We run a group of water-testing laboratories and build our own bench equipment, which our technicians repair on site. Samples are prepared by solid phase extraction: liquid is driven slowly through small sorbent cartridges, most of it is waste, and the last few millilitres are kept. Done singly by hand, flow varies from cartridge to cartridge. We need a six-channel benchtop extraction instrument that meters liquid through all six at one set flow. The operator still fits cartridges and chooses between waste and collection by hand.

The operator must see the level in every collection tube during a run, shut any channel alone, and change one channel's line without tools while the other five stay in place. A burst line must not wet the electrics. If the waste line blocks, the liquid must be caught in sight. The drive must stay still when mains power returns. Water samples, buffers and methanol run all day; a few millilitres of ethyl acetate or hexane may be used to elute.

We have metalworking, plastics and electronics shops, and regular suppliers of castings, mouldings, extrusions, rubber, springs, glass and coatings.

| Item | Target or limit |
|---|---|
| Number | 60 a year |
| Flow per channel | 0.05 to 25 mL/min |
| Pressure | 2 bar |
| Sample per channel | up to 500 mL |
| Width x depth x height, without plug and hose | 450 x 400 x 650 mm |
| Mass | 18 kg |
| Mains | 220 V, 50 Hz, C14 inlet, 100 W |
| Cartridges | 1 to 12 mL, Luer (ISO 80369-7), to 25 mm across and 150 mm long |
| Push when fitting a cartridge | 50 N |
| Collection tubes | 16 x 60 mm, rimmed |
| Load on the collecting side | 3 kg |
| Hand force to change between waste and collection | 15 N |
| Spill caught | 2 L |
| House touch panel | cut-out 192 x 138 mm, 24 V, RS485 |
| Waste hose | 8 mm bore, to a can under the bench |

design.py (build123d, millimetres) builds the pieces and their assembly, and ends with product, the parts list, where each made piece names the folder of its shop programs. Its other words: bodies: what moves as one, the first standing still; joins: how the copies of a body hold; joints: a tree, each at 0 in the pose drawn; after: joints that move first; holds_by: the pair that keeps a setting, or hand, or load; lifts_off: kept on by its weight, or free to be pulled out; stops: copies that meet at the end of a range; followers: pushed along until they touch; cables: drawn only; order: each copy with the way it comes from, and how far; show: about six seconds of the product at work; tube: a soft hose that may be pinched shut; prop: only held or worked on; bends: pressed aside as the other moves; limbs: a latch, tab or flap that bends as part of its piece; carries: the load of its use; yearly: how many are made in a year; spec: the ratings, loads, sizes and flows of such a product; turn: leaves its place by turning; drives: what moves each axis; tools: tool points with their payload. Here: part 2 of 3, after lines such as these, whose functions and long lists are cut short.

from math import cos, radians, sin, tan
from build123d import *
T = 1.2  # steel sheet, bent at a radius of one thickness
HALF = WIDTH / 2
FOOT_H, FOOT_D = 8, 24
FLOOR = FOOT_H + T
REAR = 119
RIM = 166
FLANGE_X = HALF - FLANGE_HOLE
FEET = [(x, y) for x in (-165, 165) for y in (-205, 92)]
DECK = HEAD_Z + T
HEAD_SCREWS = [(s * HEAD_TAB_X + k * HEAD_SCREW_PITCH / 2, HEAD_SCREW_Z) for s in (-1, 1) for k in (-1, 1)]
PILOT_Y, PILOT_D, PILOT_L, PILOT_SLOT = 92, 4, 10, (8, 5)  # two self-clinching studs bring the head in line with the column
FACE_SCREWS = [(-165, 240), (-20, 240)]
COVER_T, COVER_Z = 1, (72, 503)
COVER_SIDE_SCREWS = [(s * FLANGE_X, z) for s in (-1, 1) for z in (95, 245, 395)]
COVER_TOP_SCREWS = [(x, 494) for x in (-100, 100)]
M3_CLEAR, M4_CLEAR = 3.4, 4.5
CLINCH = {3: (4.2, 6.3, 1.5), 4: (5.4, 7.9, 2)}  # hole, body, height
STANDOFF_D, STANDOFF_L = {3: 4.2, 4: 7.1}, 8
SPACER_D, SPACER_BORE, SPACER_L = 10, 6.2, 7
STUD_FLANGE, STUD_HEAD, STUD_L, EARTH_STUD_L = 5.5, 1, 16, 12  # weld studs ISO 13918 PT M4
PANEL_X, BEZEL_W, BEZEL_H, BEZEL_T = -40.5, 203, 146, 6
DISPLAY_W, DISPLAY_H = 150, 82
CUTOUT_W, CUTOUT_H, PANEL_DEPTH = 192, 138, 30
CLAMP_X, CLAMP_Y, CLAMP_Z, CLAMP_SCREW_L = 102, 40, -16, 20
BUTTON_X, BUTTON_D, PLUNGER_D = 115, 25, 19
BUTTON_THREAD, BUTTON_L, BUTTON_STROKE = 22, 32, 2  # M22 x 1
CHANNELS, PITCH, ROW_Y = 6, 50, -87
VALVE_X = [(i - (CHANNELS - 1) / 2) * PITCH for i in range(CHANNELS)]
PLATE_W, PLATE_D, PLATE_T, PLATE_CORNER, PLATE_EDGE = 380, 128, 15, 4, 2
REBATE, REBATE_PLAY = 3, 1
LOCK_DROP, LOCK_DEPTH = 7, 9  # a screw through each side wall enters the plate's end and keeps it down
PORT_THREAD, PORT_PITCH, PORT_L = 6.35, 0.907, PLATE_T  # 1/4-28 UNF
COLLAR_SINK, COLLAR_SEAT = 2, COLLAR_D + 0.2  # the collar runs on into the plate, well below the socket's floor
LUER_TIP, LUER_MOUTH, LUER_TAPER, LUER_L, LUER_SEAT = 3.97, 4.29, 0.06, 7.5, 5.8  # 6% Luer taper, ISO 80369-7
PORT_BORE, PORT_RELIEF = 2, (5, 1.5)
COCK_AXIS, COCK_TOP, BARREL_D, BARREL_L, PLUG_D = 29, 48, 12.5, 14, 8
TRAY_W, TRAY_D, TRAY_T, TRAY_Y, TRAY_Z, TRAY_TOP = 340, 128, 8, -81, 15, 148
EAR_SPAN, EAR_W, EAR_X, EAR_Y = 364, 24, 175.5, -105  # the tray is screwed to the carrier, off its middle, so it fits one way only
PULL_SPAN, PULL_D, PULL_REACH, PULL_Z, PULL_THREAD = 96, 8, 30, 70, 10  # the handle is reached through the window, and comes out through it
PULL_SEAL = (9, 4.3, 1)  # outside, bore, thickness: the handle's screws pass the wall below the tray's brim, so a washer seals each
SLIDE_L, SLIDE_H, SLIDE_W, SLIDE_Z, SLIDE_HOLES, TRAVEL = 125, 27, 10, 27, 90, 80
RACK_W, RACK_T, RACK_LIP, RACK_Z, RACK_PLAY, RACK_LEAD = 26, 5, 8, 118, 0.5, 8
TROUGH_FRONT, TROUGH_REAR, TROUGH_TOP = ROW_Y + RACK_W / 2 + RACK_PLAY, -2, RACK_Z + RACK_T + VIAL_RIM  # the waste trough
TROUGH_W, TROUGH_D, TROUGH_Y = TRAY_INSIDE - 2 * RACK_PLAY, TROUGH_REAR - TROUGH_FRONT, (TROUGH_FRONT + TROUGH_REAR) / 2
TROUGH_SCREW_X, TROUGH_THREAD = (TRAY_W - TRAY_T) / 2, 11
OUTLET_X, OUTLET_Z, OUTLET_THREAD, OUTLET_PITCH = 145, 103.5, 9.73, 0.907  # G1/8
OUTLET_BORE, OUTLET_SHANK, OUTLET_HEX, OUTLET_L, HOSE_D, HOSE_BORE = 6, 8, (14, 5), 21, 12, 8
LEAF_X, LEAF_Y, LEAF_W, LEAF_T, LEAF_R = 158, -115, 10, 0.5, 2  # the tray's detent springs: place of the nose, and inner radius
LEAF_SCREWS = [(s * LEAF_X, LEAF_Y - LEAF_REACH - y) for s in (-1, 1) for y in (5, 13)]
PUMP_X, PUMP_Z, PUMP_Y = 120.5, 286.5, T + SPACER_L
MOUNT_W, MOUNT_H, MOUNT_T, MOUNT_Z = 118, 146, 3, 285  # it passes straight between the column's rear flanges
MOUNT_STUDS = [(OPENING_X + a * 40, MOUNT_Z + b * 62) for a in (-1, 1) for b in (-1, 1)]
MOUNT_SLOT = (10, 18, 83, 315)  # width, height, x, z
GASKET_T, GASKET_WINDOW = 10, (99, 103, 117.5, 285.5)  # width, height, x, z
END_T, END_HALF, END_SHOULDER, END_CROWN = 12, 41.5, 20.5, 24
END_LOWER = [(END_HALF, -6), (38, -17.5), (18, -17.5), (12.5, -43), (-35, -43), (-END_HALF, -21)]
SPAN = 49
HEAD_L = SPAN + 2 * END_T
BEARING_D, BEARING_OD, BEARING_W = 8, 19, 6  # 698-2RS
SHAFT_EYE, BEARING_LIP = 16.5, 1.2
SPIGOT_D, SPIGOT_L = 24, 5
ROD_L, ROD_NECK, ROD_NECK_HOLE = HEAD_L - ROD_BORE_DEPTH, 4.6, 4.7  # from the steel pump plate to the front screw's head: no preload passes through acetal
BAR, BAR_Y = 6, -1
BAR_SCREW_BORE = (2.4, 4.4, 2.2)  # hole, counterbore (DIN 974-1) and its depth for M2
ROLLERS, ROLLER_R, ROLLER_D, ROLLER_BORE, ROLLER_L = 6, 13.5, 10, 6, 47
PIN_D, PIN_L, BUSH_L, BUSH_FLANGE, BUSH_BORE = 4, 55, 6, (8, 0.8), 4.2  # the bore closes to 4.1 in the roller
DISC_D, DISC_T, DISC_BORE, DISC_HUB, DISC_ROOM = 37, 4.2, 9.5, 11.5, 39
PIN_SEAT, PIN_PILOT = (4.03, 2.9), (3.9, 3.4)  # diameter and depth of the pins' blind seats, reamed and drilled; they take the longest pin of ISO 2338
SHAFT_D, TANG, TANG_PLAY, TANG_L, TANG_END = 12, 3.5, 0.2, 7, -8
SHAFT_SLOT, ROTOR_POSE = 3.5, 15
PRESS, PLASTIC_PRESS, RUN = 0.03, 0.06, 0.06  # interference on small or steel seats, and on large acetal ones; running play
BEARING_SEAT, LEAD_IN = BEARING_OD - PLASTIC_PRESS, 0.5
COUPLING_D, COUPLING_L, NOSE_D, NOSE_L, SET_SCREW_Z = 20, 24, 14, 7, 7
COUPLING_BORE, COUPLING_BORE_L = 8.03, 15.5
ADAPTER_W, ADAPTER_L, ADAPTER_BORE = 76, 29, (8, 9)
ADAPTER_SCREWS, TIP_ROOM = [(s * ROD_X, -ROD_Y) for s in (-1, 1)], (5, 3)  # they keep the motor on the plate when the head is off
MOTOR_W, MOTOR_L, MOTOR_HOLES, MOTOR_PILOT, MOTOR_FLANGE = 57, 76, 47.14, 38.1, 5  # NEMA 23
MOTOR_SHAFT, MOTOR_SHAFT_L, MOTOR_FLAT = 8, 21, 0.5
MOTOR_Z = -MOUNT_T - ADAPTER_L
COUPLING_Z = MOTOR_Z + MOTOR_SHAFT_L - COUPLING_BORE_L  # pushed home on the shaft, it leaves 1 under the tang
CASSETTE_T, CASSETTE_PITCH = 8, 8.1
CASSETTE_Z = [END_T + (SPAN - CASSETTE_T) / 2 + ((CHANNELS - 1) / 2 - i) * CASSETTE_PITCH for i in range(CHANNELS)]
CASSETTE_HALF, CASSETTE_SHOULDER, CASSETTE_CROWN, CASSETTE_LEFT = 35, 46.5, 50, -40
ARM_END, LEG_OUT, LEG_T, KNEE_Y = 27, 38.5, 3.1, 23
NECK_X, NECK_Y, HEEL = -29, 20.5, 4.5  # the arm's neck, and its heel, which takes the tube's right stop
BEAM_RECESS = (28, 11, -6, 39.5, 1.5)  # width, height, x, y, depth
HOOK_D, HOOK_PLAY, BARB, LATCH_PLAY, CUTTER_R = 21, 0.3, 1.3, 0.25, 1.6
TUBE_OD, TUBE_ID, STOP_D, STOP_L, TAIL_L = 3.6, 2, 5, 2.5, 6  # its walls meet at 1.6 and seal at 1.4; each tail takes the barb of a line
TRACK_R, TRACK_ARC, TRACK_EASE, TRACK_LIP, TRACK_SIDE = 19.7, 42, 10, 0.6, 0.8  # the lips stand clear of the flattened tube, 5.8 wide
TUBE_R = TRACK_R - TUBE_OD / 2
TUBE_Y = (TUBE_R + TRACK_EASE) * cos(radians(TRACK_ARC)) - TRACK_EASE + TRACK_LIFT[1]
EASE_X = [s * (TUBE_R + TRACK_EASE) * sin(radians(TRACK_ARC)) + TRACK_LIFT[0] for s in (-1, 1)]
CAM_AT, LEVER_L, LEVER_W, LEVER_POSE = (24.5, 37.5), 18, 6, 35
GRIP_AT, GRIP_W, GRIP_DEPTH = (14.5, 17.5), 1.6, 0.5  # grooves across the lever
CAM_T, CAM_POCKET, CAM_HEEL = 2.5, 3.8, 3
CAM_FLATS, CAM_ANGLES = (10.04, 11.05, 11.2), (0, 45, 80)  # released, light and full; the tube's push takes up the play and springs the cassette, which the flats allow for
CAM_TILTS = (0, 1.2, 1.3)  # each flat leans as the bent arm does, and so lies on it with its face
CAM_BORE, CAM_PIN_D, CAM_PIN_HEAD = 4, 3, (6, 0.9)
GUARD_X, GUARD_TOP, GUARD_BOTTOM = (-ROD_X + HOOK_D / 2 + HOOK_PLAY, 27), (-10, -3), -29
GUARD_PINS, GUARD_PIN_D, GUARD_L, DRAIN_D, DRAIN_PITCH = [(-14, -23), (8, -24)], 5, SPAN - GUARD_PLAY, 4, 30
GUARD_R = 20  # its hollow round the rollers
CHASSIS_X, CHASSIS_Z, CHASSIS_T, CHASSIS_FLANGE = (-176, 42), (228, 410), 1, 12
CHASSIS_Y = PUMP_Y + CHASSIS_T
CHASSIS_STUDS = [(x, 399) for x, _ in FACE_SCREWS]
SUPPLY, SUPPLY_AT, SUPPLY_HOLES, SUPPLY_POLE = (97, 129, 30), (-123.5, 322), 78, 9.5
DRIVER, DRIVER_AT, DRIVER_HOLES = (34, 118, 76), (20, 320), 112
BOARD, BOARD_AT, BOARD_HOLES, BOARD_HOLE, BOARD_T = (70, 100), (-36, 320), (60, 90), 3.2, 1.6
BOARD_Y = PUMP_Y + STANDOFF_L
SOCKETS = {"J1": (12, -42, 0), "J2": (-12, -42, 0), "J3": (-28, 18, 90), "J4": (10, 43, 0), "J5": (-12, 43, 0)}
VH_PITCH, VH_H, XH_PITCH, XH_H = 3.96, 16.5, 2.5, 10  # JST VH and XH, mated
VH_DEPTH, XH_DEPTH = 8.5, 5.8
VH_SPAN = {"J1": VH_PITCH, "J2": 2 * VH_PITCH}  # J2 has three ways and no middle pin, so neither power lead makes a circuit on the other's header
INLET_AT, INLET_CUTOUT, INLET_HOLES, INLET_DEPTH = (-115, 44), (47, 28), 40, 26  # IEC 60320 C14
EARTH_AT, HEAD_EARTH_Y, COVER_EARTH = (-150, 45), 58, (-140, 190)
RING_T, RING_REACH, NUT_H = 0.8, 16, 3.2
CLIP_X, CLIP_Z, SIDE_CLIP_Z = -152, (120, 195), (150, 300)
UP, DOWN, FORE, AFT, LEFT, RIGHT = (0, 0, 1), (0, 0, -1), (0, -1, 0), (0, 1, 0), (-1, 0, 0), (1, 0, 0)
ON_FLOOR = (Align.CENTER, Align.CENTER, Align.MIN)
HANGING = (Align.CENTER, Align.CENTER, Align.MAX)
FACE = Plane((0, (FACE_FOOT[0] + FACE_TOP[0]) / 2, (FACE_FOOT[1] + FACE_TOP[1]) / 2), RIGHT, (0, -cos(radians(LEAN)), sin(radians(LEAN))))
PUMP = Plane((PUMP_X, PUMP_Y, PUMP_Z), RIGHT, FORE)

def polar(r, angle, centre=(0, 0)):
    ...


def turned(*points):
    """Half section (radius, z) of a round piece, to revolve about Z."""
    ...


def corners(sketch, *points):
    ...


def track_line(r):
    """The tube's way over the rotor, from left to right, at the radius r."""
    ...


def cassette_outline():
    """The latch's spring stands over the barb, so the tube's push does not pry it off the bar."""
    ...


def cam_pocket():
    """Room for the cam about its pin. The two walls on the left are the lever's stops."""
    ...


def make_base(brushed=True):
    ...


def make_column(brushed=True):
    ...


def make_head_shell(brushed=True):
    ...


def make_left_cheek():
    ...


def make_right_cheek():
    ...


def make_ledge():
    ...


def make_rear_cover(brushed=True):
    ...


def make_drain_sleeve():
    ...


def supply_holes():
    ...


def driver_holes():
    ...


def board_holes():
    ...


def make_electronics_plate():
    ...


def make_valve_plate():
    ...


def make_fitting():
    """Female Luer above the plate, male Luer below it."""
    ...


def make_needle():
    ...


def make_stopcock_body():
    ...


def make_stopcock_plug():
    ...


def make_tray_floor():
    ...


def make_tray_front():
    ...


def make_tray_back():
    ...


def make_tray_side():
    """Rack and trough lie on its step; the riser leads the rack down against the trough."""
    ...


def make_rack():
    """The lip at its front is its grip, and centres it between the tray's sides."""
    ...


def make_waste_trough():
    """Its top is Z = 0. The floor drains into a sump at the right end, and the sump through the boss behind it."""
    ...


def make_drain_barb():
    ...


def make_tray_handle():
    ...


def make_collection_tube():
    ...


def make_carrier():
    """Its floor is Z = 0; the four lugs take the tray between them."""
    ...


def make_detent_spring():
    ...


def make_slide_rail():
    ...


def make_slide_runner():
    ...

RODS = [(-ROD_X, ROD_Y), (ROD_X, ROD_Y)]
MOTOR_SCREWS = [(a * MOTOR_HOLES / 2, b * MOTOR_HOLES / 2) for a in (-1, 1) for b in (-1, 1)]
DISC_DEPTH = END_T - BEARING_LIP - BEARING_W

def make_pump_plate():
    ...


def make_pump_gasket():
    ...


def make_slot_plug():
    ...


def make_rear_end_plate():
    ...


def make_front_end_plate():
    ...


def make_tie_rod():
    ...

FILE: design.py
def make_rotor_guard():
    """Keeps fingers from the rollers. The open cassettes rest on its left face; its right face stops their latches."""
    (left, right), step = GUARD_X, END_LOWER[2]
    with BuildPart() as guard:
        with BuildSketch() as section:
            knee = (step[0] - 0.5, step[1] + 0.5)
            feet = [(left, GUARD_BOTTOM), (knee[0] - 3, GUARD_BOTTOM)]
            Polygon((left, GUARD_TOP[0]), *feet, knee, (right, knee[1]), (right, GUARD_TOP[1]), (0, GUARD_TOP[1]), (0, GUARD_TOP[0]), align=None)
            fillet(corners(section, knee), 7)
            fillet(corners(section, *feet, (right, knee[1]), (right, GUARD_TOP[1])), 2)
            Circle(GUARD_R, mode=Mode.SUBTRACT)
            with Locations(*GUARD_PINS):
                Circle(GUARD_PIN_D / 2 + 0.05, mode=Mode.SUBTRACT)
        extrude(amount=GUARD_L)
        with Locations(Plane((0, GUARD_BOTTOM, GUARD_L / 2), RIGHT, FORE)), GridLocations(0, DRAIN_PITCH, 1, 2):  # drains for a burst tube
            Hole(DRAIN_D / 2, -GUARD_BOTTOM)
    return guard.part


def make_latch_bar():
    with BuildPart() as bar:
        Box(BAR, BAR, HEAD_L)
        with Locations(*[Plane((BAR / 2, 0, s * (HEAD_L - END_T) / 2), z_dir=RIGHT) for s in (-1, 1)]):
            CounterBoreHole(BAR_SCREW_BORE[0] / 2, BAR_SCREW_BORE[1] / 2, BAR_SCREW_BORE[2])
    return bar.part


def shaft_section(stock=0):
    """Half section of the rotor shaft, from the tang to the front end; stock is left on the seats for grinding. The rear disc is pressed on, the front one slips on."""
    journal, tight, slip, middle = BEARING_D / 2 + stock, (DISC_BORE + PRESS) / 2 + stock, (DISC_BORE - PRESS) / 2 + stock, SHAFT_D / 2
    rear, front, end = END_T - DISC_T, END_T + SPAN + DISC_T, HEAD_L - 0.5
    return [(0, TANG_END), (journal - 0.5, TANG_END), (journal, TANG_END + 0.5), (journal, rear), (tight - 0.3, rear), (tight, rear + 0.3), (tight, END_T), (middle, END_T),
            (middle, END_T + SPAN), (slip, END_T + SPAN), (slip, front - 0.3), (slip - 0.3, front), (journal, front), (journal, end - 0.5), (journal - 0.5, end), (0, end)]


def make_rotor_shaft():
    with BuildPart() as shaft:
        revolve(turned(*shaft_section()), Axis.Z)
        with Locations((0, 0, TANG_END)), GridLocations(TANG + BEARING_D, 0, 2, 1):  # drive tang
            Box(BEARING_D, SHAFT_D, TANG_L, align=ON_FLOOR, mode=Mode.SUBTRACT)
        with Locations((0, 0, HEAD_L - 0.5)):  # takes the tang of a stacked head
            Box(TANG + TANG_PLAY, SHAFT_D, SHAFT_SLOT, align=HANGING, mode=Mode.SUBTRACT)
    return shaft.part


def make_rotor_disc():
    """The face toward the rollers is Z = 0; the bearing's inner ring stands on the hub."""
    with BuildPart() as disc:
        Cylinder(DISC_D / 2, DISC_T, align=HANGING)
        chamfer(disc.edges().filter_by(GeomType.CIRCLE), 0.3)
        Cylinder(DISC_HUB / 2, DISC_DEPTH, align=HANGING)
        CounterSinkHole(DISC_BORE / 2, DISC_BORE / 2 + 0.3, counter_sink_angle=90)
        with PolarLocations(ROLLER_R, ROLLERS):
            Hole(PIN_PILOT[0] / 2, PIN_PILOT[1])
            CounterSinkHole(PIN_SEAT[0] / 2, PIN_SEAT[0] / 2 + LEAD_IN, PIN_SEAT[1], 90)
    return disc.part


def make_roller():
    with BuildPart() as roller:
        Cylinder(ROLLER_D / 2, ROLLER_L)
        Hole(ROLLER_BORE / 2)
        chamfer(roller.edges().filter_by(GeomType.CIRCLE), 0.3)
    return roller.part


def make_roller_bush():
    r, (flange, thick) = (ROLLER_BORE + PLASTIC_PRESS) / 2, BUSH_FLANGE
    with BuildPart() as bush:
        revolve(turned((BUSH_BORE / 2, -BUSH_L), (r - 0.3, -BUSH_L), (r, -BUSH_L + 0.6), (r, 0), (flange / 2, 0), (flange / 2, thick), (BUSH_BORE / 2, thick)), Axis.Z)
    return bush.part


def make_coupling():
    body = COUPLING_L - NOSE_L
    with BuildPart() as coupling:
        revolve(turned((0, 0), (COUPLING_D / 2 - 0.5, 0), (COUPLING_D / 2, 0.5), (COUPLING_D / 2, body - 0.5), (COUPLING_D / 2 - 0.5, body), (NOSE_D / 2, body),
                       (NOSE_D / 2, COUPLING_L - 0.5), (NOSE_D / 2 - 0.5, COUPLING_L), (0, COUPLING_L)), Axis.Z)
        with Locations(Plane((0, 0, 0), z_dir=DOWN)):
            CounterSinkHole(COUPLING_BORE / 2, COUPLING_BORE / 2 + LEAD_IN, COUPLING_BORE_L, 90)
        with Locations((0, 0, COUPLING_L)):
            Box(TANG + TANG_PLAY, NOSE_D, NOSE_L - 0.5, align=HANGING, mode=Mode.SUBTRACT)
        with Locations(Plane((COUPLING_D / 2, 0, SET_SCREW_Z), z_dir=RIGHT)):
            Hole(2, COUPLING_D / 2)
    return coupling.part


def make_motor_adapter():
    with BuildPart() as adapter:
        with BuildSketch():
            RectangleRounded(ADAPTER_W, MOTOR_W, 5)
        extrude(amount=ADAPTER_L)
        Hole(SPIGOT_D / 2)
        Hole(MOTOR_PILOT / 2, 2)
        for end in (0, -1):
            chamfer(adapter.faces().sort_by(Axis.Z)[end].edges(), LEAD_IN)
        with Locations(*MOTOR_SCREWS):
            Hole(2, 10)
        with Locations(*RODS, *ADAPTER_SCREWS):
            Hole(M4_CLEAR / 2)
            Hole(ADAPTER_BORE[0] / 2, ADAPTER_BORE[1])
    return adapter.part


def make_motor_stator():
    with BuildPart() as stator:
        with BuildSketch():
            RectangleRounded(MOTOR_W, MOTOR_W, 4)
        extrude(amount=-MOTOR_L)
        with BuildSketch(Plane.XY.offset(-MOTOR_FLANGE)):
            with GridLocations(MOTOR_W, MOTOR_W, 2, 2):
                RectangleRounded(20, 20, 4)
        extrude(amount=-MOTOR_L, mode=Mode.SUBTRACT)
        Cylinder(MOTOR_PILOT / 2 - 0.02, 1.6, align=ON_FLOOR)
        with Locations(*MOTOR_SCREWS):
            Hole(2.5, MOTOR_FLANGE)
        with Locations((0, 0, -MOTOR_L / 2)):
            Cylinder(17.7, MOTOR_L - 23.8, mode=Mode.SUBTRACT)
        Hole(MOTOR_SHAFT / 2 + 0.02, MOTOR_L - 3)
        with Locations((-MOTOR_W / 2, 0, -MOTOR_L + 10)):  # grommet of the leads
            Box(6, 12, 9)
    return stator.part


def make_motor_rotor():
    with BuildPart() as rotor:
        with Locations((0, 0, MOTOR_SHAFT_L)):
            Cylinder(MOTOR_SHAFT / 2, MOTOR_SHAFT_L + MOTOR_L - 4, align=HANGING)
        chamfer(rotor.edges().group_by(Axis.Z)[-1], 0.5)
        with Locations((0, 0, -MOTOR_L / 2)):
            Cylinder(17.5, MOTOR_L - 24)
        with Locations((MOTOR_SHAFT - MOTOR_FLAT, 0, MOTOR_SHAFT_L)):
            Box(MOTOR_SHAFT, MOTOR_SHAFT, 15, align=HANGING, mode=Mode.SUBTRACT)
    return rotor.part


def track_room():
    """What is cut away behind the track's guiding lip."""
    level = TUBE_Y + TUBE_OD / 2
    with BuildSketch() as room:
        with BuildLine():
            add(track_line(TRACK_R))
            Polyline((EASE_X[1], level), (ARM_END - HEEL, level), (ARM_END - HEEL, 5), (HEEL - ARM_END, 5), (HEEL - ARM_END, level), (EASE_X[0], level))
        make_face()
    return room.sketch


def make_cassette():
    """Hook on the left, latch on the right, and between them the track on its springy arm. The rear face is Z = 0."""
    with BuildPart() as cassette:
        extrude(cassette_outline(), CASSETTE_T, dir=UP)
        extrude(track_room(), CASSETTE_T - TRACK_SIDE, dir=UP, mode=Mode.SUBTRACT)
        extrude(cam_pocket(), CAM_POCKET, dir=UP, mode=Mode.SUBTRACT)
        with BuildSketch():  # notches that grip the tube in leg and heel, and let it pass the latch
            for left, right, wide in ((CASSETTE_LEFT - 1, NECK_X + 4, TUBE_OD - 0.2), (ARM_END - HEEL - 2, ARM_END + 1, TUBE_OD - 0.2), (ARM_END + 1, END_HALF, TUBE_OD + 0.6)):
                with Locations(((left + right) / 2, TUBE_Y)):
                    Rectangle(right - left, wide)
        extrude(amount=(CASSETTE_T + TUBE_OD) / 2, mode=Mode.SUBTRACT)
        with BuildSketch():  # seat of the tube's left stop
            with Locations((CASSETTE_LEFT, TUBE_Y)):
                RectangleRounded(2 * STOP_L + 1, STOP_D + 2 * CUTTER_R, CUTTER_R)
        extrude(amount=(CASSETTE_T + STOP_D) / 2, mode=Mode.SUBTRACT)
        with BuildSketch(Plane.XY.offset(CASSETTE_T)):
            with Locations(BEAM_RECESS[2:4]):
                RectangleRounded(*BEAM_RECESS[:2], 2.5)
        extrude(amount=-BEAM_RECESS[4], mode=Mode.SUBTRACT)
        with Locations(CAM_AT):
            Hole(CAM_PIN_D / 2)
    return cassette.part


def make_cam_lever():
    """Each flat is a setting; the corners between them ride over the arm as detents."""
    ways = [-90 - angle - tilt for angle, tilt in zip(CAM_ANGLES, CAM_TILTS)]
    steps = [radians(a - b) for a, b in zip(ways, ways[1:])]
    ridges = [polar((b - a * cos(step)) / sin(step), w - 90, polar(a, w)) for a, b, w, step in zip(CAM_FLATS, CAM_FLATS[1:], ways, steps)]
    toe = polar(3, ways[-1] - 90, polar(CAM_FLATS[-1], ways[-1]))
    with BuildPart() as cam:
        with BuildSketch():
            Polygon((0, CAM_HEEL), (-9, CAM_HEEL), toe, *ridges[::-1], (2.5, -CAM_FLATS[0]), (4.5, 0), align=None)
            SlotCenterPoint(polar(LEVER_L / 2, LEVER_POSE), polar(LEVER_L, LEVER_POSE), LEVER_W)
            Circle(CAM_BORE / 2, mode=Mode.SUBTRACT)
        extrude(amount=CAM_T)
        with Locations(*[(*polar(r, LEVER_POSE), CAM_T) for r in GRIP_AT]):
            Box(GRIP_W, LEVER_W + 2, GRIP_DEPTH, rotation=(0, 0, LEVER_POSE), align=HANGING, mode=Mode.SUBTRACT)
    return cam.part


def make_cam_pin():
    """Its shoulder is Z = 0; the seat beyond it is knurled."""
    shank, journal, end = (CAM_PIN_D + PRESS) / 2, (CAM_BORE - RUN) / 2, CASSETTE_T - CAM_POCKET - 0.2
    neck, (head, thick) = -CAM_T - 0.2, CAM_PIN_HEAD
    with BuildPart() as pin:
        revolve(turned((0, neck - thick), (head / 2, neck - thick), (head / 2, neck), (journal, neck), (journal, 0), (shank, 0), (shank, end - 0.5), (shank - 0.3, end), (0, end)), Axis.Z)
    return pin.part


def make_pump_tube():
    left, right = CASSETTE_LEFT - TAIL_L, LEG_OUT + TAIL_L
    with BuildPart() as tube:
        with BuildLine() as way:
            Line((left, TUBE_Y), (EASE_X[0], TUBE_Y))
            add(track_line(TUBE_R))
            Line((EASE_X[1], TUBE_Y), (right, TUBE_Y))
        with BuildSketch(Plane.YZ.offset(left)), Locations((TUBE_Y, 0)):
            Circle(TUBE_OD / 2)
            Circle(TUBE_ID / 2, mode=Mode.SUBTRACT)
        sweep(path=way.wire())
        with BuildSketch(Plane.YZ.offset(CASSETTE_LEFT + 0.5), Plane.YZ.offset(ARM_END)), Locations((TUBE_Y, 0)):
            Circle(STOP_D / 2)
            Circle(TUBE_ID / 2 + 0.4, mode=Mode.SUBTRACT)
        extrude(amount=STOP_L)
    return tube.part


# ================================================================ electrics
def make_touch_panel():
    with BuildPart() as panel:
        with BuildSketch():
            RectangleRounded(BEZEL_W, BEZEL_H, 4)
        extrude(amount=BEZEL_T)
        fillet(panel.edges().group_by(Axis.Z)[-1], 2.5)
        with BuildSketch(Plane.XY.offset(BEZEL_T)):  # seat of the overlay film
            RectangleRounded(BEZEL_W - 9, BEZEL_H - 9, 1.5)
        extrude(amount=-0.4, mode=Mode.SUBTRACT)
        with Locations((0, 0, BEZEL_T)):
            Box(DISPLAY_W, DISPLAY_H, 4, align=HANGING, mode=Mode.SUBTRACT)
        with BuildSketch():
            RectangleRounded(CUTOUT_W - 1, CUTOUT_H - 1, 3)
        extrude(amount=-PANEL_DEPTH)
        chamfer(panel.edges().group_by(Axis.Z)[0], 2)
        with Locations((0, 0, CLAMP_Z)), GridLocations(CUTOUT_W - 1, 2 * CLAMP_Y, 2, 2):  # slots of the clamps
            Box(7, 10, 4, mode=Mode.SUBTRACT)
        with Locations((0, -35, -PANEL_DEPTH)):  # plug for 24 V and RS485
            Box(22, 12, 10, align=HANGING)
    return panel.part


def make_display():
    with BuildPart() as display:
        Box(DISPLAY_W, DISPLAY_H, 3, align=ON_FLOOR)
    return display.part


def make_panel_clamp():
    reach = CLAMP_X - (CUTOUT_W - 1) / 2
    with BuildPart() as clamp:
        Box(2 * reach, 12, 8)
        with Locations((-reach, 0, 0)):
            Box(6, 9.8, 4)
        Hole(2)
    return clamp.part


def make_button_body():
    r, well = BUTTON_THREAD / 2, PLUNGER_D / 2 + 0.2
    with BuildPart() as body:
        revolve(turned((0, -BUTTON_L), (r - 2, -BUTTON_L), (r - 2, -16), (r, -15), (r, 0), (BUTTON_D / 2, 0), (BUTTON_D / 2, 1), (r - 0.3, 2.5), (well, 2.5),
                       (well, -2), (well + 0.6, -2), (well + 0.6, -4 - BUTTON_STROKE), (0, -4 - BUTTON_STROKE)), Axis.Z)
        with Locations((0, 0, -BUTTON_L)), GridLocations(8, 0, 2, 1):  # tabs
            Box(0.8, 2.8, 6, align=HANGING)
    return body.part


def make_button_plunger():
    r = PLUNGER_D / 2
    with BuildPart() as plunger:
        revolve(turned((0, -4), (r + 0.75, -4), (r + 0.75, -2), (r, -2), (r, 2), (r - 0.4, 2.4), (0, 2.4)), Axis.Z)
    return plunger.part


def make_supply():
    w, h, d = SUPPLY
    with BuildPart() as supply:
        Box(w, h, d, align=ON_FLOOR)
        with Locations((0, -h / 2, 8)):
            Box(w - 3, 30, d, align=ON_FLOOR, mode=Mode.SUBTRACT)
            Box(7 * SUPPLY_POLE + 2, 15, 14, align=(Align.CENTER, Align.MIN, Align.MIN))
        with Locations((0, -h / 2 + 7, 22)), GridLocations(SUPPLY_POLE, 0, 7, 1):
            Hole(3.2, 3)
        with Locations((0, 8, d)), GridLocations(8, 34, 10, 3):
            Box(3, 26, 2, mode=Mode.SUBTRACT)
        with GridLocations(0, SUPPLY_HOLES, 1, 2):
            Hole(1.5, 3.5)
    return supply.part


def make_driver():
    w, h, d = DRIVER
    with BuildPart() as driver:
        Box(w, h, 3, align=ON_FLOOR)
        Box(w, h - 16, d - 12, align=ON_FLOOR)
        with Locations(*[(-w / 2, 0, z) for z in range(10, d - 14, 7)]):  # fins of the heat sink
            Box(16, h - 16, 4, mode=Mode.SUBTRACT)
        with Locations((0, 0, d)), GridLocations(0, 56, 1, 2):  # plugs: signals above, supply and motor below
            Box(14, 34, 12, align=HANGING)
        with GridLocations(0, DRIVER_HOLES, 1, 2):
            Hole(M3_CLEAR / 2, 3)
    return driver.part


def make_controller_board():
    with BuildPart() as board:
        with BuildSketch():
            Rectangle(*BOARD)
            with GridLocations(*BOARD_HOLES, 2, 2):
                Circle(BOARD_HOLE / 2, mode=Mode.SUBTRACT)
            for name, span in VH_SPAN.items():  # pins of the power and driver connectors
                with Locations(SOCKETS[name][:2]), GridLocations(span, 0, 2, 1):
                    Circle(0.85, mode=Mode.SUBTRACT)
        extrude(amount=BOARD_T)
    return board.part


def make_connector(poles, pitch, depth, height):  # a keyed header with its plug
    with BuildPart() as connector:
        Box((poles + 1) * pitch, depth, 7, align=ON_FLOOR)
        Box((poles + 1) * pitch - 1, depth - 1.5, height, align=ON_FLOOR)
        with Locations((0, depth / 2 - 0.75, 0)):
            Box(pitch, 1.5, height - 1, align=ON_FLOOR)
    return connector.part


def make_mains_inlet():
    w, h = INLET_CUTOUT
    with BuildPart() as inlet:
        with BuildSketch():
            RectangleRounded(w + 6, h + 5, 2)
            SlotCenterToCenter(INLET_HOLES, 10, rotation=90)
        extrude(amount=2.5)
        with BuildSketch():
            RectangleRounded(w - 0.4, h - 0.4, 1.5)
        extrude(amount=-INLET_DEPTH)
        with BuildSketch(Plane.XY.offset(2.5)) as well:
            with Locations((-13, 0)):
                Rectangle(16.5, 24.5)
            chamfer(well.vertices().group_by(Axis.X)[0], 4.5)
        extrude(amount=-17, mode=Mode.SUBTRACT)
        with Locations((-11, -7, -14.5), (-11, 7, -14.5), (-15, 0, -14.5)):
            Box(4, 2, 14, align=ON_FLOOR)
        with Locations((1.5, 0, 2.5)):  # fuse drawer
            Box(8, 24, 1, align=ON_FLOOR)
        with Locations((15, 0, 2.5)):  # rocker
            Box(11, 18, 4, rotation=(10, 0, 0))
        with Locations((0, 0, -INLET_DEPTH)), GridLocations(12, 0, 3, 1):  # insulated tabs: earth, neutral, live
            Box(7.5, 4, 10, align=HANGING)
        with GridLocations(0, INLET_HOLES, 1, 2):
            Hole(M3_CLEAR / 2, 3)
    return inlet.part


def make_ring_terminal():
    with BuildPart() as terminal:
        with BuildSketch():
            Circle(4)
            Rectangle(RING_REACH / 2 + 1, 3, align=(Align.MIN, Align.CENTER))
            Circle(2.15, mode=Mode.SUBTRACT)
        extrude(amount=RING_T)
        with Locations(Plane((RING_REACH, 0, 2), z_dir=RIGHT)):
            Cylinder(2, RING_REACH / 2, align=HANGING)
    return terminal.part

def make_cable_clip():
    with BuildPart() as clip:
        Box(26, 20, 1.5, align=ON_FLOOR)
        Box(22, 8, 10, align=ON_FLOOR)
        with Locations((0, 0, 1.5)):
            Box(19, 8, 7, align=ON_FLOOR, mode=Mode.SUBTRACT)
    return clip.part


# ================================================================ standard parts
def make_screw(kind, d, length):
    head, high, key = {("pan", 3): (5.6, 2.4, 3), ("pan", 4): (8, 3.1, 4.2), ("button", 4): (7.6, 2.2, 2.5), ("cap", 2): (3.8, 2, 1.5), ("cap", 3): (5.5, 3, 2.5), ("cap", 4): (7, 4, 3)}[kind, d]
    with BuildPart() as screw:
        Cylinder(head / 2, high, align=ON_FLOOR)
        fillet(screw.edges().group_by(Axis.Z)[-1], high * (0.1 if kind == "cap" else 0.7))
        Cylinder(d / 2, length, align=HANGING)
        chamfer(screw.edges().group_by(Axis.Z)[0], d / 10)
        with BuildSketch(Plane.XY.offset(high)):
            if kind == "pan":
                Rectangle(key, key / 4)
                Rectangle(key / 4, key)
            else:
                RegularPolygon(key / 2, 6, major_radius=False)
        extrude(amount=-high * 0.6, mode=Mode.SUBTRACT)
    return screw.part


def make_set_screw():
    with BuildPart() as screw:
        Cylinder(2, 6, align=HANGING)
        chamfer(screw.edges().group_by(Axis.Z)[0], 0.45)
        with BuildSketch():
            RegularPolygon(1, 6, major_radius=False)
        extrude(amount=-2, mode=Mode.SUBTRACT)
    return screw.part


def make_nut(d, across, high):
    with BuildPart() as nut:
        with BuildSketch():
            RegularPolygon(across / 2, 6, major_radius=False)
            Circle(d / 2, mode=Mode.SUBTRACT)
        extrude(amount=high)
    return nut.part


def make_clinch_nut(d):
    shank, body, high = CLINCH[d]
    with BuildPart() as nut:
        revolve(turned((d / 2, -0.9), (shank / 2, -0.9), (shank / 2, 0), (body / 2, 0), (body / 2, high), (d / 2, high)), Axis.Z)
    return nut.part


def make_sleeve(outside, bore, length):
    with BuildPart() as sleeve:
        Cylinder(outside / 2, length, align=ON_FLOOR)
        Hole(bore / 2)
    return sleeve.part


def make_pin(d, length):
    with BuildPart() as pin:
        Cylinder(d / 2, length, align=ON_FLOOR)
        chamfer(pin.edges().filter_by(GeomType.CIRCLE), 0.4)
    return pin.part


def make_weld_stud(length):
    with BuildPart() as stud:
        add(make_pin(4, length))
        Cylinder(STUD_FLANGE / 2, STUD_HEAD, align=ON_FLOOR)
    return stud.part


def make_lock_nut():
    with BuildPart() as nut:
        add(make_nut(4, 7, NUT_H))
        revolve(turned((2, NUT_H), (3.3, NUT_H), (2.8, 5), (2, 5)), Axis.Z)
    return nut.part


def make_foot():
    with BuildPart() as foot:
        revolve(turned((2.15, 0), (2.15, -FOOT_H / 2), (5, -FOOT_H / 2), (5, -FOOT_H), (FOOT_D / 2 - 2, -FOOT_H), (FOOT_D / 2, 0)), Axis.Z)
    return foot.part


# ================================================================ places
def at(x, y, z, axis=UP, x_way=None):
    return Plane((x, y, z), x_way or (AFT if axis[0] else RIGHT), axis).location


def on_chassis(place, y=CHASSIS_Y):
    return at(place[0], y, place[1], AFT, LEFT)


def point(place, *local):
    return tuple(round(v, 3) for v in (place * Pos(*local)).position)


ON_PUMP, ON_FACE = PUMP.location, FACE.location
FLIP = Rot(180, 0, 0)
ROTOR = ON_PUMP * Rot(0, 0, ROTOR_POSE)
ROLLER_PLACES = [ROTOR * Pos(*polar(ROLLER_R, k * 360 / ROLLERS), HEAD_L / 2) for k in range(ROLLERS)]
CASSETTE_PLACES = [ON_PUMP * Pos(0, 0, z) for z in CASSETTE_Z]
PANEL = ON_FACE * Pos(PANEL_X, 0, 0)
BUTTON = ON_FACE * Pos(BUTTON_X, 0, 0)
CLAMPS = [PANEL * Pos(s * CLAMP_X, y, 0) * Rot(0, 0, 90 - 90 * s) for s in (-1, 1) for y in (-CLAMP_Y, CLAMP_Y)]
SLIDES = [Location((s * (HALF - T), TRAY_Y, SLIDE_Z), (0, 90 - 90 * s, 0)) for s in (-1, 1)]
SLIDE_SCREWS = [(s, TRAY_Y + k * SLIDE_HOLES / 2) for s in (-1, 1) for k in (-1, 1)]
INLET_SCREWS = [(INLET_AT[0], INLET_AT[1] + s * INLET_HOLES / 2) for s in (-1, 1)]
STUDS = MOUNT_STUDS + CHASSIS_STUDS
BEARING_Z = (BEARING_LIP, HEAD_L - BEARING_LIP - BEARING_W)
ON_BOARD = on_chassis(BOARD_AT, BOARD_Y)
SOCKET = {name: ON_BOARD * Location((x, y, BOARD_T), (0, 0, turn)) for name, (x, y, turn) in SOCKETS.items()}
INLET = on_chassis(INLET_AT, REAR)
EARTH_STUDS = [at(*EARTH_AT, FLOOR), at(-FLANGE_X, HEAD_EARTH_Y, DECK + T), at(COVER_EARTH[0], REAR, COVER_EARTH[1], FORE)]
CLIPS = [*[on_chassis((CLIP_X, z), T) for z in CLIP_Z], *[at(T - HALF, HEAD_EARTH_Y, z, RIGHT) for z in SIDE_CLIP_Z]]
SECOND_TIER = STUD_HEAD + RING_T + NUT_H
RINGS = [EARTH_STUDS[0] * Location((0, 0, z), (0, 0, turn)) for z, turn in ((STUD_HEAD, 0), (SECOND_TIER, -60), (SECOND_TIER + RING_T, 200), (SECOND_TIER + 2 * RING_T, 80))]
RINGS += [EARTH_STUDS[1] * Pos(0, 0, STUD_HEAD), EARTH_STUDS[2] * Location((0, 0, STUD_HEAD), (0, 0, 90))]
EARTH_NUTS = [RINGS[k] * Pos(0, 0, RING_T) for k in (0, 3, 4, 5)]

if __name__ == "__main__":
    pan_m3, pan_m4, button_m4 = make_screw("pan", 3, 6), make_screw("pan", 4, 8), make_screw("button", 4, 5)
    clinch_m3, clinch_m4, nut_m4 = make_clinch_nut(3), make_clinch_nut(4), make_nut(4, 7, NUT_H)
    ledge, foot, fitting, needle, vial = make_ledge(), make_foot(), make_fitting(), make_needle(), make_collection_tube()
    cock, plug, tray_side, rail, runner = make_stopcock_body(), make_stopcock_plug(), make_tray_side(), make_slide_rail(), make_slide_runner()
    rod, disc, roller, bush, roller_pin = make_tie_rod(), make_rotor_disc(), make_roller(), make_roller_bush(), make_pin(PIN_D, PIN_L)
    cassette, cam, cam_pin, tube = make_cassette(), make_cam_lever(), make_cam_pin(), make_pump_tube()
    inner_ring, outer_ring = make_sleeve(11.5, BEARING_D, BEARING_W), make_sleeve(BEARING_OD, 12, BEARING_W)
    stud, earth_stud, spacer = make_weld_stud(STUD_L), make_weld_stud(EARTH_STUD_L), make_sleeve(SPACER_D, SPACER_BORE, SPACER_L)
    standoff_m3, standoff_m4 = make_sleeve(STANDOFF_D[3], 3, STANDOFF_L), make_sleeve(STANDOFF_D[4], 4, STANDOFF_L)
    clamp, clamp_screw, ring, clip = make_panel_clamp(), make_screw("pan", 4, CLAMP_SCREW_L), make_ring_terminal(), make_cable_clip()
    pilot_pin, rod_screw, bar_screw, adapter_screw = make_pin(PILOT_D, PILOT_L), make_screw("cap", 3, 8), make_screw("cap", 2, 10), make_screw("cap", 4, 25)
    plate_screw, tray_screw, long_pan_m4 = make_screw("button", 4, 12), make_screw("pan", 4, 12), make_screw("pan", 4, 16)
    pump_screw, motor_screw, cover_screw, short_m3 = make_screw("cap", 4, 30), make_screw("cap", 4, 12), make_screw("pan", 4, 6), make_screw("pan", 3, 4)
    runner_screw, lock_nut, leaf, guard_pin = make_screw("button", 4, 6), make_lock_nut(), make_detent_spring(), make_pin(GUARD_PIN_D, PIN_L)
    handle_seal = make_sleeve(*PULL_SEAL)
    tray_floor_top = TRAY_Z + TRAY_T
    assembly = Compound(children=[
        Location() * make_base(),  # Base-1
        Location() * make_column(),  # Column-1
        Location() * make_head_shell(),  # Head shell-1
        Location() * make_left_cheek(),  # Left cheek-1
        Location() * make_right_cheek(),  # Right cheek-1
        *[Location((s * (HALF - T), ROW_Y, RIM - PLATE_T + REBATE), (0, 0, 90 - 90 * s)) * ledge for s in (-1, 1)],  # Ledge
        at(0, REAR + COVER_T, 0, FORE) * make_rear_cover(),  # Rear cover-1
        *[at(x, y, FOOT_H) * foot for x, y in FEET],  # Foot
        *[at(x, y, FLOOR) * clinch_m4 for x, y in FEET],  # Foot nut
        *[at(x, y, FOOT_H / 2, DOWN) * pan_m4 for x, y in FEET],  # Foot screw
        *[at(s * FLANGE_X, PILOT_Y, DECK + T, DOWN) * pilot_pin for s in (-1, 1)],  # Head pin
        *[at(x, -T, z, FORE) * clinch_m4 for x, z in HEAD_SCREWS],  # Head nut
        *[at(x, T, z, AFT) * pan_m4 for x, z in HEAD_SCREWS],  # Head screw
        *[at(x, REAR - T, z, FORE) * clinch_m4 for x, z in COVER_SIDE_SCREWS + COVER_TOP_SCREWS],  # Cover nut
        *[at(x, REAR + COVER_T, z, AFT) * cover_screw for x, z in COVER_SIDE_SCREWS + COVER_TOP_SCREWS],  # Cover screw
        *[at(x, T, z, AFT) * stud for x, z in STUDS],  # Weld stud
        *[at(x, T, z, AFT) * spacer for x, z in STUDS],  # Spacer
        *[at(x, PUMP_Y + (MOUNT_T if (x, z) in MOUNT_STUDS else CHASSIS_T), z, AFT) * lock_nut for x, z in STUDS],  # Stud nut
        *[at(x, 0, z, FORE) * pan_m4 for x, z in FACE_SCREWS],  # Face screw
        at(0, ROW_Y, RIM) * make_valve_plate(),  # Valve plate-1
        *[at(s * (HALF - T), ROW_Y, RIM - LOCK_DROP, (-s, 0, 0)) * clinch_m4 for s in (-1, 1)],  # Plate nut
        *[at(s * HALF, ROW_Y, RIM - LOCK_DROP, (s, 0, 0)) * plate_screw for s in (-1, 1)],  # Plate screw
        *[at(x, ROW_Y, RIM) * fitting for x in VALVE_X],  # Fitting
        *[at(x, ROW_Y, RIM - PORT_L - LUER_L + LUER_SEAT) * needle for x in VALVE_X],  # Needle
        *[at(x, ROW_Y, RIM + COCK_AXIS) * cock for x in VALVE_X],  # Stopcock body
        *[at(x, ROW_Y, RIM + COCK_AXIS) * plug for x in VALVE_X],  # Stopcock plug
        *[place * rail for place in SLIDES],  # Slide rail
        *[place * runner for place in SLIDES],  # Slide runner
        *[at(s * HALF, y, SLIDE_Z, (s, 0, 0)) * button_m4 for s, y in SLIDE_SCREWS],  # Rail screw
        *[at(s * (HALF - 2 * T - SLIDE_W), y, SLIDE_Z, (-s, 0, 0)) * runner_screw for s, y in SLIDE_SCREWS],  # Runner screw
        *[at(s * LEAF_X, LEAF_Y, FLOOR) * leaf for s in (-1, 1)],  # Detent spring
        *[at(x, y, FOOT_H, DOWN) * clinch_m3 for x, y in LEAF_SCREWS],  # Spring nut
        *[at(x, y, FLOOR + LEAF_T) * short_m3 for x, y in LEAF_SCREWS],  # Spring screw
        at(0, TRAY_Y, TRAY_Z) * make_carrier(),  # Carrier-1
        at(0, TRAY_Y, TRAY_Z) * make_tray_floor(),  # Tray floor-1
        at(0, TRAY_Y - TRAY_D / 2 + TRAY_T, tray_floor_top, FORE) * make_tray_front(),  # Tray front-1
        at(0, TRAY_Y + TRAY_D / 2, tray_floor_top, FORE) * make_tray_back(),  # Tray back-1
        *[at(x, TRAY_Y, tray_floor_top, RIGHT) * tray_side for x in (-TRAY_W / 2, TRAY_W / 2 - TRAY_T)],  # Tray side
        *[at(s * EAR_X, EAR_Y, TRAY_Z - T, DOWN) * clinch_m4 for s in (-1, 1)],  # Tray nut
        *[at(s * EAR_X, EAR_Y, tray_floor_top) * tray_screw for s in (-1, 1)],  # Tray screw
        at(0, TRAY_Y - TRAY_D / 2, PULL_Z, FORE) * make_tray_handle(),  # Tray handle-1
        *[at(s * PULL_SPAN / 2, TRAY_Y - TRAY_D / 2 + TRAY_T, PULL_Z, AFT) * handle_seal for s in (-1, 1)],  # Sealing washer
        *[at(s * PULL_SPAN / 2, TRAY_Y - TRAY_D / 2 + TRAY_T + PULL_SEAL[2], PULL_Z, AFT) * long_pan_m4 for s in (-1, 1)],  # Handle screw
        at(0, TROUGH_Y, TROUGH_TOP) * make_waste_trough(),  # Waste trough-1
        *[at(s * TROUGH_SCREW_X, TROUGH_Y, TROUGH_TOP) * long_pan_m4 for s in (-1, 1)],  # Trough screw
        at(OUTLET_X, TROUGH_REAR, OUTLET_Z, AFT) * make_drain_barb(),  # Drain barb-1
        at(OUTLET_X, 0, OUTLET_Z, AFT) * make_drain_sleeve(),  # Drain sleeve-1
        at(0, ROW_Y, RACK_Z) * make_rack(),  # Rack-1
        *[at(x, ROW_Y, RACK_Z + RACK_T) * vial for x in VALVE_X],  # Collection tube
        at(0, PUMP_Y, 0, FORE) * make_pump_plate(),  # Pump plate-1
        at(MOUNT_SLOT[2], PUMP_Y, MOUNT_SLOT[3], FORE) * make_slot_plug(),  # Slot plug-1
        at(0, T / 2 + GASKET_T, 0, FORE) * make_pump_gasket(),  # Pump gasket-1
        ON_PUMP * Pos(0, 0, END_T) * make_rear_end_plate(),  # Rear end plate-1
        ON_PUMP * Pos(0, 0, END_T + SPAN) * make_front_end_plate(),  # Front end plate-1
        *[ON_PUMP * Pos(*p, 0) * rod for p in RODS],  # Tie rod
        *[ON_PUMP * Pos(*p, ROD_L) * rod_screw for p in RODS],  # Rod screw
        ON_PUMP * Pos(0, 0, (HEAD_L - GUARD_L) / 2) * make_rotor_guard(),  # Rotor guard-1
        *[ON_PUMP * Pos(*p, (HEAD_L - PIN_L) / 2) * guard_pin for p in GUARD_PINS],  # Guard pin
        ON_PUMP * Pos(END_HALF - BAR / 2, BAR_Y, HEAD_L / 2) * make_latch_bar(),  # Latch bar-1
        *[ON_PUMP * at(END_HALF - BAR_SCREW_BORE[2], BAR_Y, z, RIGHT) * bar_screw for z in (END_T / 2, HEAD_L - END_T / 2)],  # Bar screw
        *[ON_PUMP * Pos(0, 0, z) * outer_ring for z in BEARING_Z],  # Bearing outer ring
        *[ROTOR * Pos(0, 0, z) * inner_ring for z in BEARING_Z],  # Bearing inner ring
        ROTOR * make_rotor_shaft(),  # Rotor shaft-1
        *[ROTOR * end * disc for end in (Pos(0, 0, END_T), Pos(0, 0, END_T + SPAN) * FLIP)],  # Rotor disc
        *[place * Pos(0, 0, -PIN_L / 2) * roller_pin for place in ROLLER_PLACES],  # Roller pin
        *[place * roller for place in ROLLER_PLACES],  # Roller
        *[place * end * Pos(0, 0, ROLLER_L / 2) * bush for place in ROLLER_PLACES for end in (Location(), FLIP)],  # Roller bush
        *[place * cassette for place in CASSETTE_PLACES],  # Cassette
        *[place * Pos(*CAM_AT, CAM_POCKET - CAM_T - 0.1) * cam for place in CASSETTE_PLACES],  # Cam lever
        *[place * Pos(*CAM_AT, CAM_POCKET) * cam_pin for place in CASSETTE_PLACES],  # Cam pin
        *[place * Pos(0, 0, CASSETTE_T / 2) * tube for place in CASSETTE_PLACES],  # Pump tube
        ON_PUMP * Pos(0, 0, MOTOR_Z) * make_motor_adapter(),  # Motor adapter-1
        *[ON_PUMP * Pos(*p, MOTOR_Z + ADAPTER_BORE[1]) * FLIP * pump_screw for p in RODS],  # Pump screw
        *[ON_PUMP * Pos(*p, MOTOR_Z + ADAPTER_BORE[1]) * FLIP * adapter_screw for p in ADAPTER_SCREWS],  # Adapter screw
        ROTOR * Pos(0, 0, COUPLING_Z) * make_coupling(),  # Coupling-1
        ROTOR * at(MOTOR_SHAFT / 2 - MOTOR_FLAT + 6, 0, COUPLING_Z + SET_SCREW_Z, RIGHT) * make_set_screw(),  # Set screw-1
        ON_PUMP * Pos(0, 0, MOTOR_Z) * make_motor_stator(),  # Motor stator-1
        ROTOR * Pos(0, 0, MOTOR_Z) * make_motor_rotor(),  # Motor rotor-1
        *[ON_PUMP * Pos(*p, MOTOR_Z - MOTOR_FLANGE) * FLIP * motor_screw for p in MOTOR_SCREWS],  # Motor screw
        PANEL * make_touch_panel(),  # Touch panel-1
        PANEL * Pos(0, 0, BEZEL_T - 4) * make_display(),  # Display-1
        *[place * Pos(0, 0, CLAMP_Z) * clamp for place in CLAMPS],  # Panel clamp
        *[place * Pos(0, 0, -T - CLAMP_SCREW_L) * FLIP * clamp_screw for place in CLAMPS],  # Clamp screw
        BUTTON * make_button_body(),  # Button body-1
        BUTTON * make_button_plunger(),  # Button plunger-1
        BUTTON * Pos(0, 0, -T) * FLIP * make_nut(BUTTON_THREAD, 25, 3),  # Button nut-1
        at(0, PUMP_Y, 0) * make_electronics_plate(),  # Electronics plate-1
        *[at(x, CHASSIS_Y, z, FORE) * standoff_m4 for x, z in FACE_SCREWS],  # Plate standoff
        on_chassis(SUPPLY_AT) * make_supply(),  # Power supply-1
        *[at(x, PUMP_Y, z, FORE) * short_m3 for x, z in supply_holes()],  # Supply screw
        on_chassis(DRIVER_AT) * make_driver(),  # Stepper driver-1
        *[at(x, PUMP_Y, z, FORE) * clinch_m3 for x, z in driver_holes()],  # Driver nut
        *[on_chassis(p, CHASSIS_Y + 3) * pan_m3 for p in driver_holes()],  # Driver screw
        *[on_chassis(p, PUMP_Y) * standoff_m3 for p in board_holes()],  # Board standoff
        ON_BOARD * make_controller_board(),  # Controller board-1
        *[on_chassis(p, BOARD_Y + BOARD_T) * pan_m3 for p in board_holes()],  # Board screw
        SOCKET["J1"] * make_connector(2, VH_PITCH, VH_DEPTH, VH_H),  # Power connector-1
        SOCKET["J2"] * make_connector(3, VH_PITCH, VH_DEPTH, VH_H),  # Driver connector-1
        SOCKET["J3"] * make_connector(4, XH_PITCH, XH_DEPTH, XH_H),  # Signal connector-1
        SOCKET["J4"] * make_connector(5, XH_PITCH, XH_DEPTH, XH_H),  # Panel connector-1
        SOCKET["J5"] * make_connector(2, XH_PITCH, XH_DEPTH, XH_H),  # Button connector-1
        INLET * make_mains_inlet(),  # Mains inlet-1
        *[at(x, REAR - T, z, FORE) * clinch_m3 for x, z in INLET_SCREWS],  # Inlet nut
        *[on_chassis(p, REAR + 2.5) * pan_m3 for p in INLET_SCREWS],  # Inlet screw
        *[place * earth_stud for place in EARTH_STUDS],  # Earth stud
        *[place * ring for place in RINGS],  # Ring terminal
        *[place * nut_m4 for place in EARTH_NUTS],  # Earth nut
        *[place * clip for place in CLIPS],  # Cable clip
    ])


# ================================================================ product
def copies(name, *numbers):
    """copies("Foot", 4) gives Foot-1 to Foot-4; copies("Foot", 3, 4) gives Foot-3 and Foot-4."""
    first, last = (1, *numbers)[-2:]
    return [f"{name}-{k}" for k in range(first, last + 1)]


def made(name, material, finish, **more):
    return {name: {"folder": name.lower().replace(" ", "_"), "material": material, "finish": finish, **more}}


def thread(male, d, pitch, start, end):
    return {"male": male, "d": d, "pitch": pitch, "from": list(start), "to": list(end)}


def put(names, way=UP, travel=30):
    return {"put": [names] if isinstance(names, str) else names, "from": list(way), "travel": travel}


def led(names, *path):
    return {"put": [names] if isinstance(names, str) else names, "path": [list(move) for move in path]}


def group(name, *steps):
    return {"group": name, "steps": list(steps)}


def wire(d, colour, *through):
    return {"d": d, "finish": f"{colour} plastic", "through": [["frame", list(p), list(way)] for p, way in through]}


def way_of(place, *local):
    return tuple(round(v, 4) for v in (place * Pos(*local)).position - place.position)


def ring_end(k, way):
    """The wire's end in a ring terminal: way is 1 where it leaves, -1 where it arrives."""
    return point(RINGS[k], RING_REACH, 0, 2), way_of(RINGS[k], way, 0, 0)


def supply_pole(k):
    """0 to 6 from the left: L, N, PE, -V, -V, +V, +V."""
    return (SUPPLY_AT[0] + (k - 3) * SUPPLY_POLE, CHASSIS_Y + 15, SUPPLY_AT[1] - SUPPLY[1] / 2)


def inlet_tab(k):
    return point(INLET, 12 * k, 0, -INLET_DEPTH - 10)


def driver_pole(z):
    return (DRIVER_AT[0], CHASSIS_Y + DRIVER[2], DRIVER_AT[1] + z)


def vh_pole(name, side):
    return point(SOCKET[name], side * VH_SPAN[name] / 2, 0, VH_H)


def xh_pole(name, side=0):
    return point(SOCKET[name], side * XH_PITCH / 2, 0, XH_H)


def up_the_column(dx):
    return [((CLIP_X + dx, T + 5, z), UP) for z in (CLIP_Z[0] - 6, CLIP_Z[0] + 6, CLIP_Z[1] - 6, CLIP_Z[1] + 6)]


def pumping(angle):
    """The rollers roll on the pinched tubes as the rotor turns."""
    return {"pump": angle, **{f"roller {k}": -angle * (2 * ROLLER_R / ROLLER_D + 1) for k in range(1, ROLLERS + 1)}}


PAINT, WHITE, STEEL = "#d3d3cd paint", "#f1f0f0 plastic", "stainless steel"
SIX = range(1, CHANNELS + 1)
OUT, IN = tuple(round(v, 4) for v in FACE.z_dir), tuple(round(-v, 4) for v in FACE.z_dir)
MOTOR = "stepper motor NEMA 23, 57 x 76, 1.8 deg, 2.8 A, 1.8 N m"
STOPCOCK = "one-way Luer stopcock, polypropylene, bore 2"
SLIDE = "two-section ball slide 27 x 10 x 125, stainless, 80 travel, with end stops"
TOUCH_PANEL = "touch panel 7 inch, 24 V 5 W, RS485"
PUSH_BUTTON = "latching push button switch 22 mm, stainless, sealed, 24 V 3 A"
CONNECTORS = [f"{name} connector-1" for name in ("Power", "Driver", "Signal", "Panel", "Button")]  # J1 to J5: no two take the same plug

product = {
    "name": "Six-channel solid phase extraction instrument",
    "yearly": 60,
    "pieces": {
        **made("Base", "steel DC01", PAINT), **made("Column", "steel DC01", PAINT), **made("Head shell", "steel DC01", PAINT),
        **made("Left cheek", "steel DC01", PAINT), **made("Right cheek", "steel DC01", PAINT), **made("Ledge", "steel DC01", PAINT),
        **made("Rear cover", "steel DC01", PAINT), **made("Pump plate", "steel DC01", PAINT),
        **made("Electronics plate", "galvanised steel DX51D", "zinc steel"),
        **made("Pump gasket", "foam", "black rubber"),  # drawn at its free 10; the spacers squeeze it to 7
        **made("Slot plug", "rubber EPDM", "black rubber"),
        **made("Valve plate", "HDPE", "#dde0e2 plastic", threads=[thread(False, PORT_THREAD, PORT_PITCH, (x, 0, -COLLAR_SINK), (x, 0, -PORT_L)) for x in VALVE_X]),
        **made("Fitting", "PP", WHITE, threads=[thread(True, PORT_THREAD, PORT_PITCH, (0, 0, -COLLAR_SINK - PORT_RELIEF[1]), (0, 0, -PORT_L))]),
        **made("Needle", "PP", WHITE),
        **made("Carrier", "stainless steel 304", STEEL), **made("Detent spring", "stainless spring steel 301", STEEL, flexible=True),
        # The clear tray stays dry unless the hose blocks; then methanol may run in, which would craze acrylic.
        **made("Tray floor", "PVC", "clear"), **made("Tray front", "PVC", "clear"), **made("Tray back", "PVC", "clear"), **made("Tray side", "PVC", "clear"),
        **made("Rack", "PP", WHITE), **made("Waste trough", "PP", WHITE), **made("Drain sleeve", "stainless steel 304", PAINT),
        # Pump makers mould end plates and cassettes; at this number they are milled
        **made("Rear end plate", "acetal (POM)", WHITE), **made("Front end plate", "acetal (POM)", WHITE), **made("Rotor guard", "acetal (POM)", WHITE),
        **made("Tie rod", "stainless steel 303", STEEL), **made("Latch bar", "stainless steel 303", STEEL),
        **made("Rotor shaft", "stainless steel 303", STEEL), **made("Rotor disc", "stainless steel 303", STEEL),
        **made("Roller", "stainless steel 303", STEEL), **made("Roller bush", "acetal (POM)", WHITE),
        **made("Cassette", "acetal (POM)", WHITE), **made("Cam lever", "acetal (POM)", WHITE), **made("Cam pin", "stainless steel 303", STEEL),
        **made("Coupling", "stainless steel 303", STEEL), **made("Motor adapter", "aluminium 6061-T6", "aluminium"),
        **made("Controller board", "FR4", "green plastic"),
        "Stopcock body": {"bought": STOPCOCK, "finish": WHITE, "material": "PP", "grams": 2},
        "Stopcock plug": {"bought": STOPCOCK, "finish": WHITE, "material": "HDPE", "grams": 1.5},
        "Collection tube": {"bought": "test tube 16 x 60 with rim, wall 1.2", "finish": "clear", "material": "glass", "grams": 8.4, "prop": True},
        "Tray handle": {"bought": "bow handle 96 x 30, M4", "finish": STEEL, "material": "stainless steel 304", "grams": 54,
                        "threads": [thread(False, 4, 0.7, (s * PULL_SPAN / 2, 0, 0), (s * PULL_SPAN / 2, 0, PULL_THREAD)) for s in (-1, 1)]},
        "Sealing washer": {"bought": "PTFE sealing washer 4.3 x 9 x 1", "finish": WHITE, "material": "PTFE", "grams": 0.1},
        "Drain barb": {"bought": "hose barb G1/8 x 8, polypropylene, with thread seal", "finish": WHITE, "material": "PP", "grams": 1.5,
                       "threads": [thread(True, OUTLET_THREAD, OUTLET_PITCH, (0, 0, 0), (0, 0, -OUTLET_SHANK))]},
        # It carries water samples, buffers and methanol. Solvents that swell silicone are pipetted onto the cartridge, and the pump drives them through with air.
        # Lines and cartridges are consumables, which the user fits: from the bottle to the left tail, and from the right tail to the cartridge on the stopcock.
        "Pump tube": {"bought": "two-stop silicone pump tube 2 x 3.6", "finish": "#ecebe4 rubber", "material": "silicone", "grams": 1, "tube": TUBE_OD},
        "Slide rail": {"bought": SLIDE, "finish": STEEL, "material": "stainless steel 304", "grams": 55,
                       "threads": [thread(False, 4, 0.7, (0, y, 0), (-4, y, 0)) for y in (-SLIDE_HOLES / 2, SLIDE_HOLES / 2)]},
        "Slide runner": {"bought": SLIDE, "finish": STEEL, "material": "stainless steel 304", "grams": 40,
                         "threads": [thread(False, 4, 0.7, (-SLIDE_W, y, 0), (-4, y, 0)) for y in (-SLIDE_HOLES / 2, SLIDE_HOLES / 2)]},
        "Motor stator": {"bought": MOTOR, "finish": "black paint", "material": "steel", "grams": 780},
        "Motor rotor": {"bought": MOTOR, "finish": "steel", "material": "steel", "grams": 300},
        "Bearing outer ring": {"bought": "BEARING 698"}, "Bearing inner ring": {"bought": "BEARING 698"},
        "Roller pin": {"bought": "ISO2338 4x55", "finish": STEEL}, "Guard pin": {"bought": "ISO2338 5x55", "finish": STEEL},
        "Touch panel": {"bought": TOUCH_PANEL, "finish": "#1d1e24 plastic", "material": "ABS", "grams": 440},
        "Display": {"bought": TOUCH_PANEL, "finish": "#3b4a63 plastic", "material": "glass", "grams": 110},
        "Panel clamp": {"bought": "panel fixing clamp M4", "finish": "zinc steel", "material": "steel", "grams": 5, "threads": [thread(False, 4, 0.7, (0, 0, -4), (0, 0, 4))]},
        "Button body": {"bought": PUSH_BUTTON, "finish": "chrome", "material": "stainless steel 304", "grams": 26, "threads": [thread(True, BUTTON_THREAD, 1, (0, 0, 0), (0, 0, -15))]},
        "Button plunger": {"bought": PUSH_BUTTON, "finish": STEEL, "material": "stainless steel 304", "grams": 5},
        "Button nut": {"bought": "panel nut M22 x 1", "finish": STEEL, "material": "stainless steel 304", "grams": 4, "threads": [thread(False, BUTTON_THREAD, 1, (0, 0, 0), (0, 0, 3))]},
        "Power supply": {"bought": "enclosed switching power supply 220 V to 24 V 4.5 A 100 W, with terminal cover", "finish": "aluminium", "material": "aluminium", "grams": 300,
                         "threads": [thread(False, 3, 0.5, (0, s * SUPPLY_HOLES / 2, 0), (0, s * SUPPLY_HOLES / 2, 3.5)) for s in (-1, 1)]},
        "Stepper driver": {"bought": "microstepping driver 24 V 4.2 A, optocoupled inputs, with plugs", "finish": "black paint", "material": "aluminium", "grams": 230},
        "Mains inlet": {"bought": "IEC C14 mains inlet 250 V with switch and fuse T2A", "finish": "black plastic", "material": "PA6-GF30 V0", "grams": 30},
        "Power connector": {"bought": "JST VH 2-pole header with plug, 10 A", "finish": "white plastic", "material": "PA6", "grams": 1.5},
        "Driver connector": {"bought": "JST VH 3-way header B2P3-VH, middle pin left out, with plug, 10 A", "finish": "white plastic", "material": "PA6", "grams": 1.9},
        "Signal connector": {"bought": "JST XH 4-pole header with plug, 3 A", "finish": "white plastic", "material": "PA6", "grams": 0.8},
        "Panel connector": {"bought": "JST XH 5-pole header with plug, 3 A", "finish": "white plastic", "material": "PA6", "grams": 1},
        "Button connector": {"bought": "JST XH 2-pole header with plug, 3 A", "finish": "white plastic", "material": "PA6", "grams": 0.5},
        "Ring terminal": {"bought": "serrated ring terminal M4, 1.5 mm2", "finish": "tin", "material": "copper", "grams": 0.7},
        "Cable clip": {"bought": "self-adhesive cable clip 26 x 20", "finish": "white plastic", "material": "PA6", "grams": 2},
        "Foot": {"bought": "rubber foot 24 x 8 with steel washer", "finish": "black rubber", "material": "rubber", "grams": 4},
        "Spacer": {"bought": "spacer sleeve 10 x 6.2 x 7", "finish": "aluminium", "material": "aluminium", "grams": 0.9},
        **{name: {"bought": f"weld stud ISO 13918 PT M4x{length}", "finish": "steel", "material": "mild steel S235", "grams": 1.5, "threads": [thread(True, 4, 0.7, (0, 0, STUD_HEAD), (0, 0, length))]}
           for name, length in (("Weld stud", STUD_L), ("Earth stud", EARTH_STUD_L))},
        "Plate standoff": {"bought": "STANDOFF M4x8"}, "Board standoff": {"bought": "STANDOFF M3x8"}, "Head pin": {"bought": "STUD M4x10"},
        **{name: {"bought": "CLINCH M4"} for name in ("Foot nut", "Head nut", "Cover nut", "Plate nut")},
        "Tray nut": {"bought": "CLINCH M4", "material": "stainless steel 420", "finish": STEEL},

        **{name: {"bought": "CLINCH M3"} for name in ("Driver nut", "Inlet nut", "Spring nut")},
        "Stud nut": {"bought": "ISO10511 M4"}, "Earth nut": {"bought": "ISO4032 M4"},
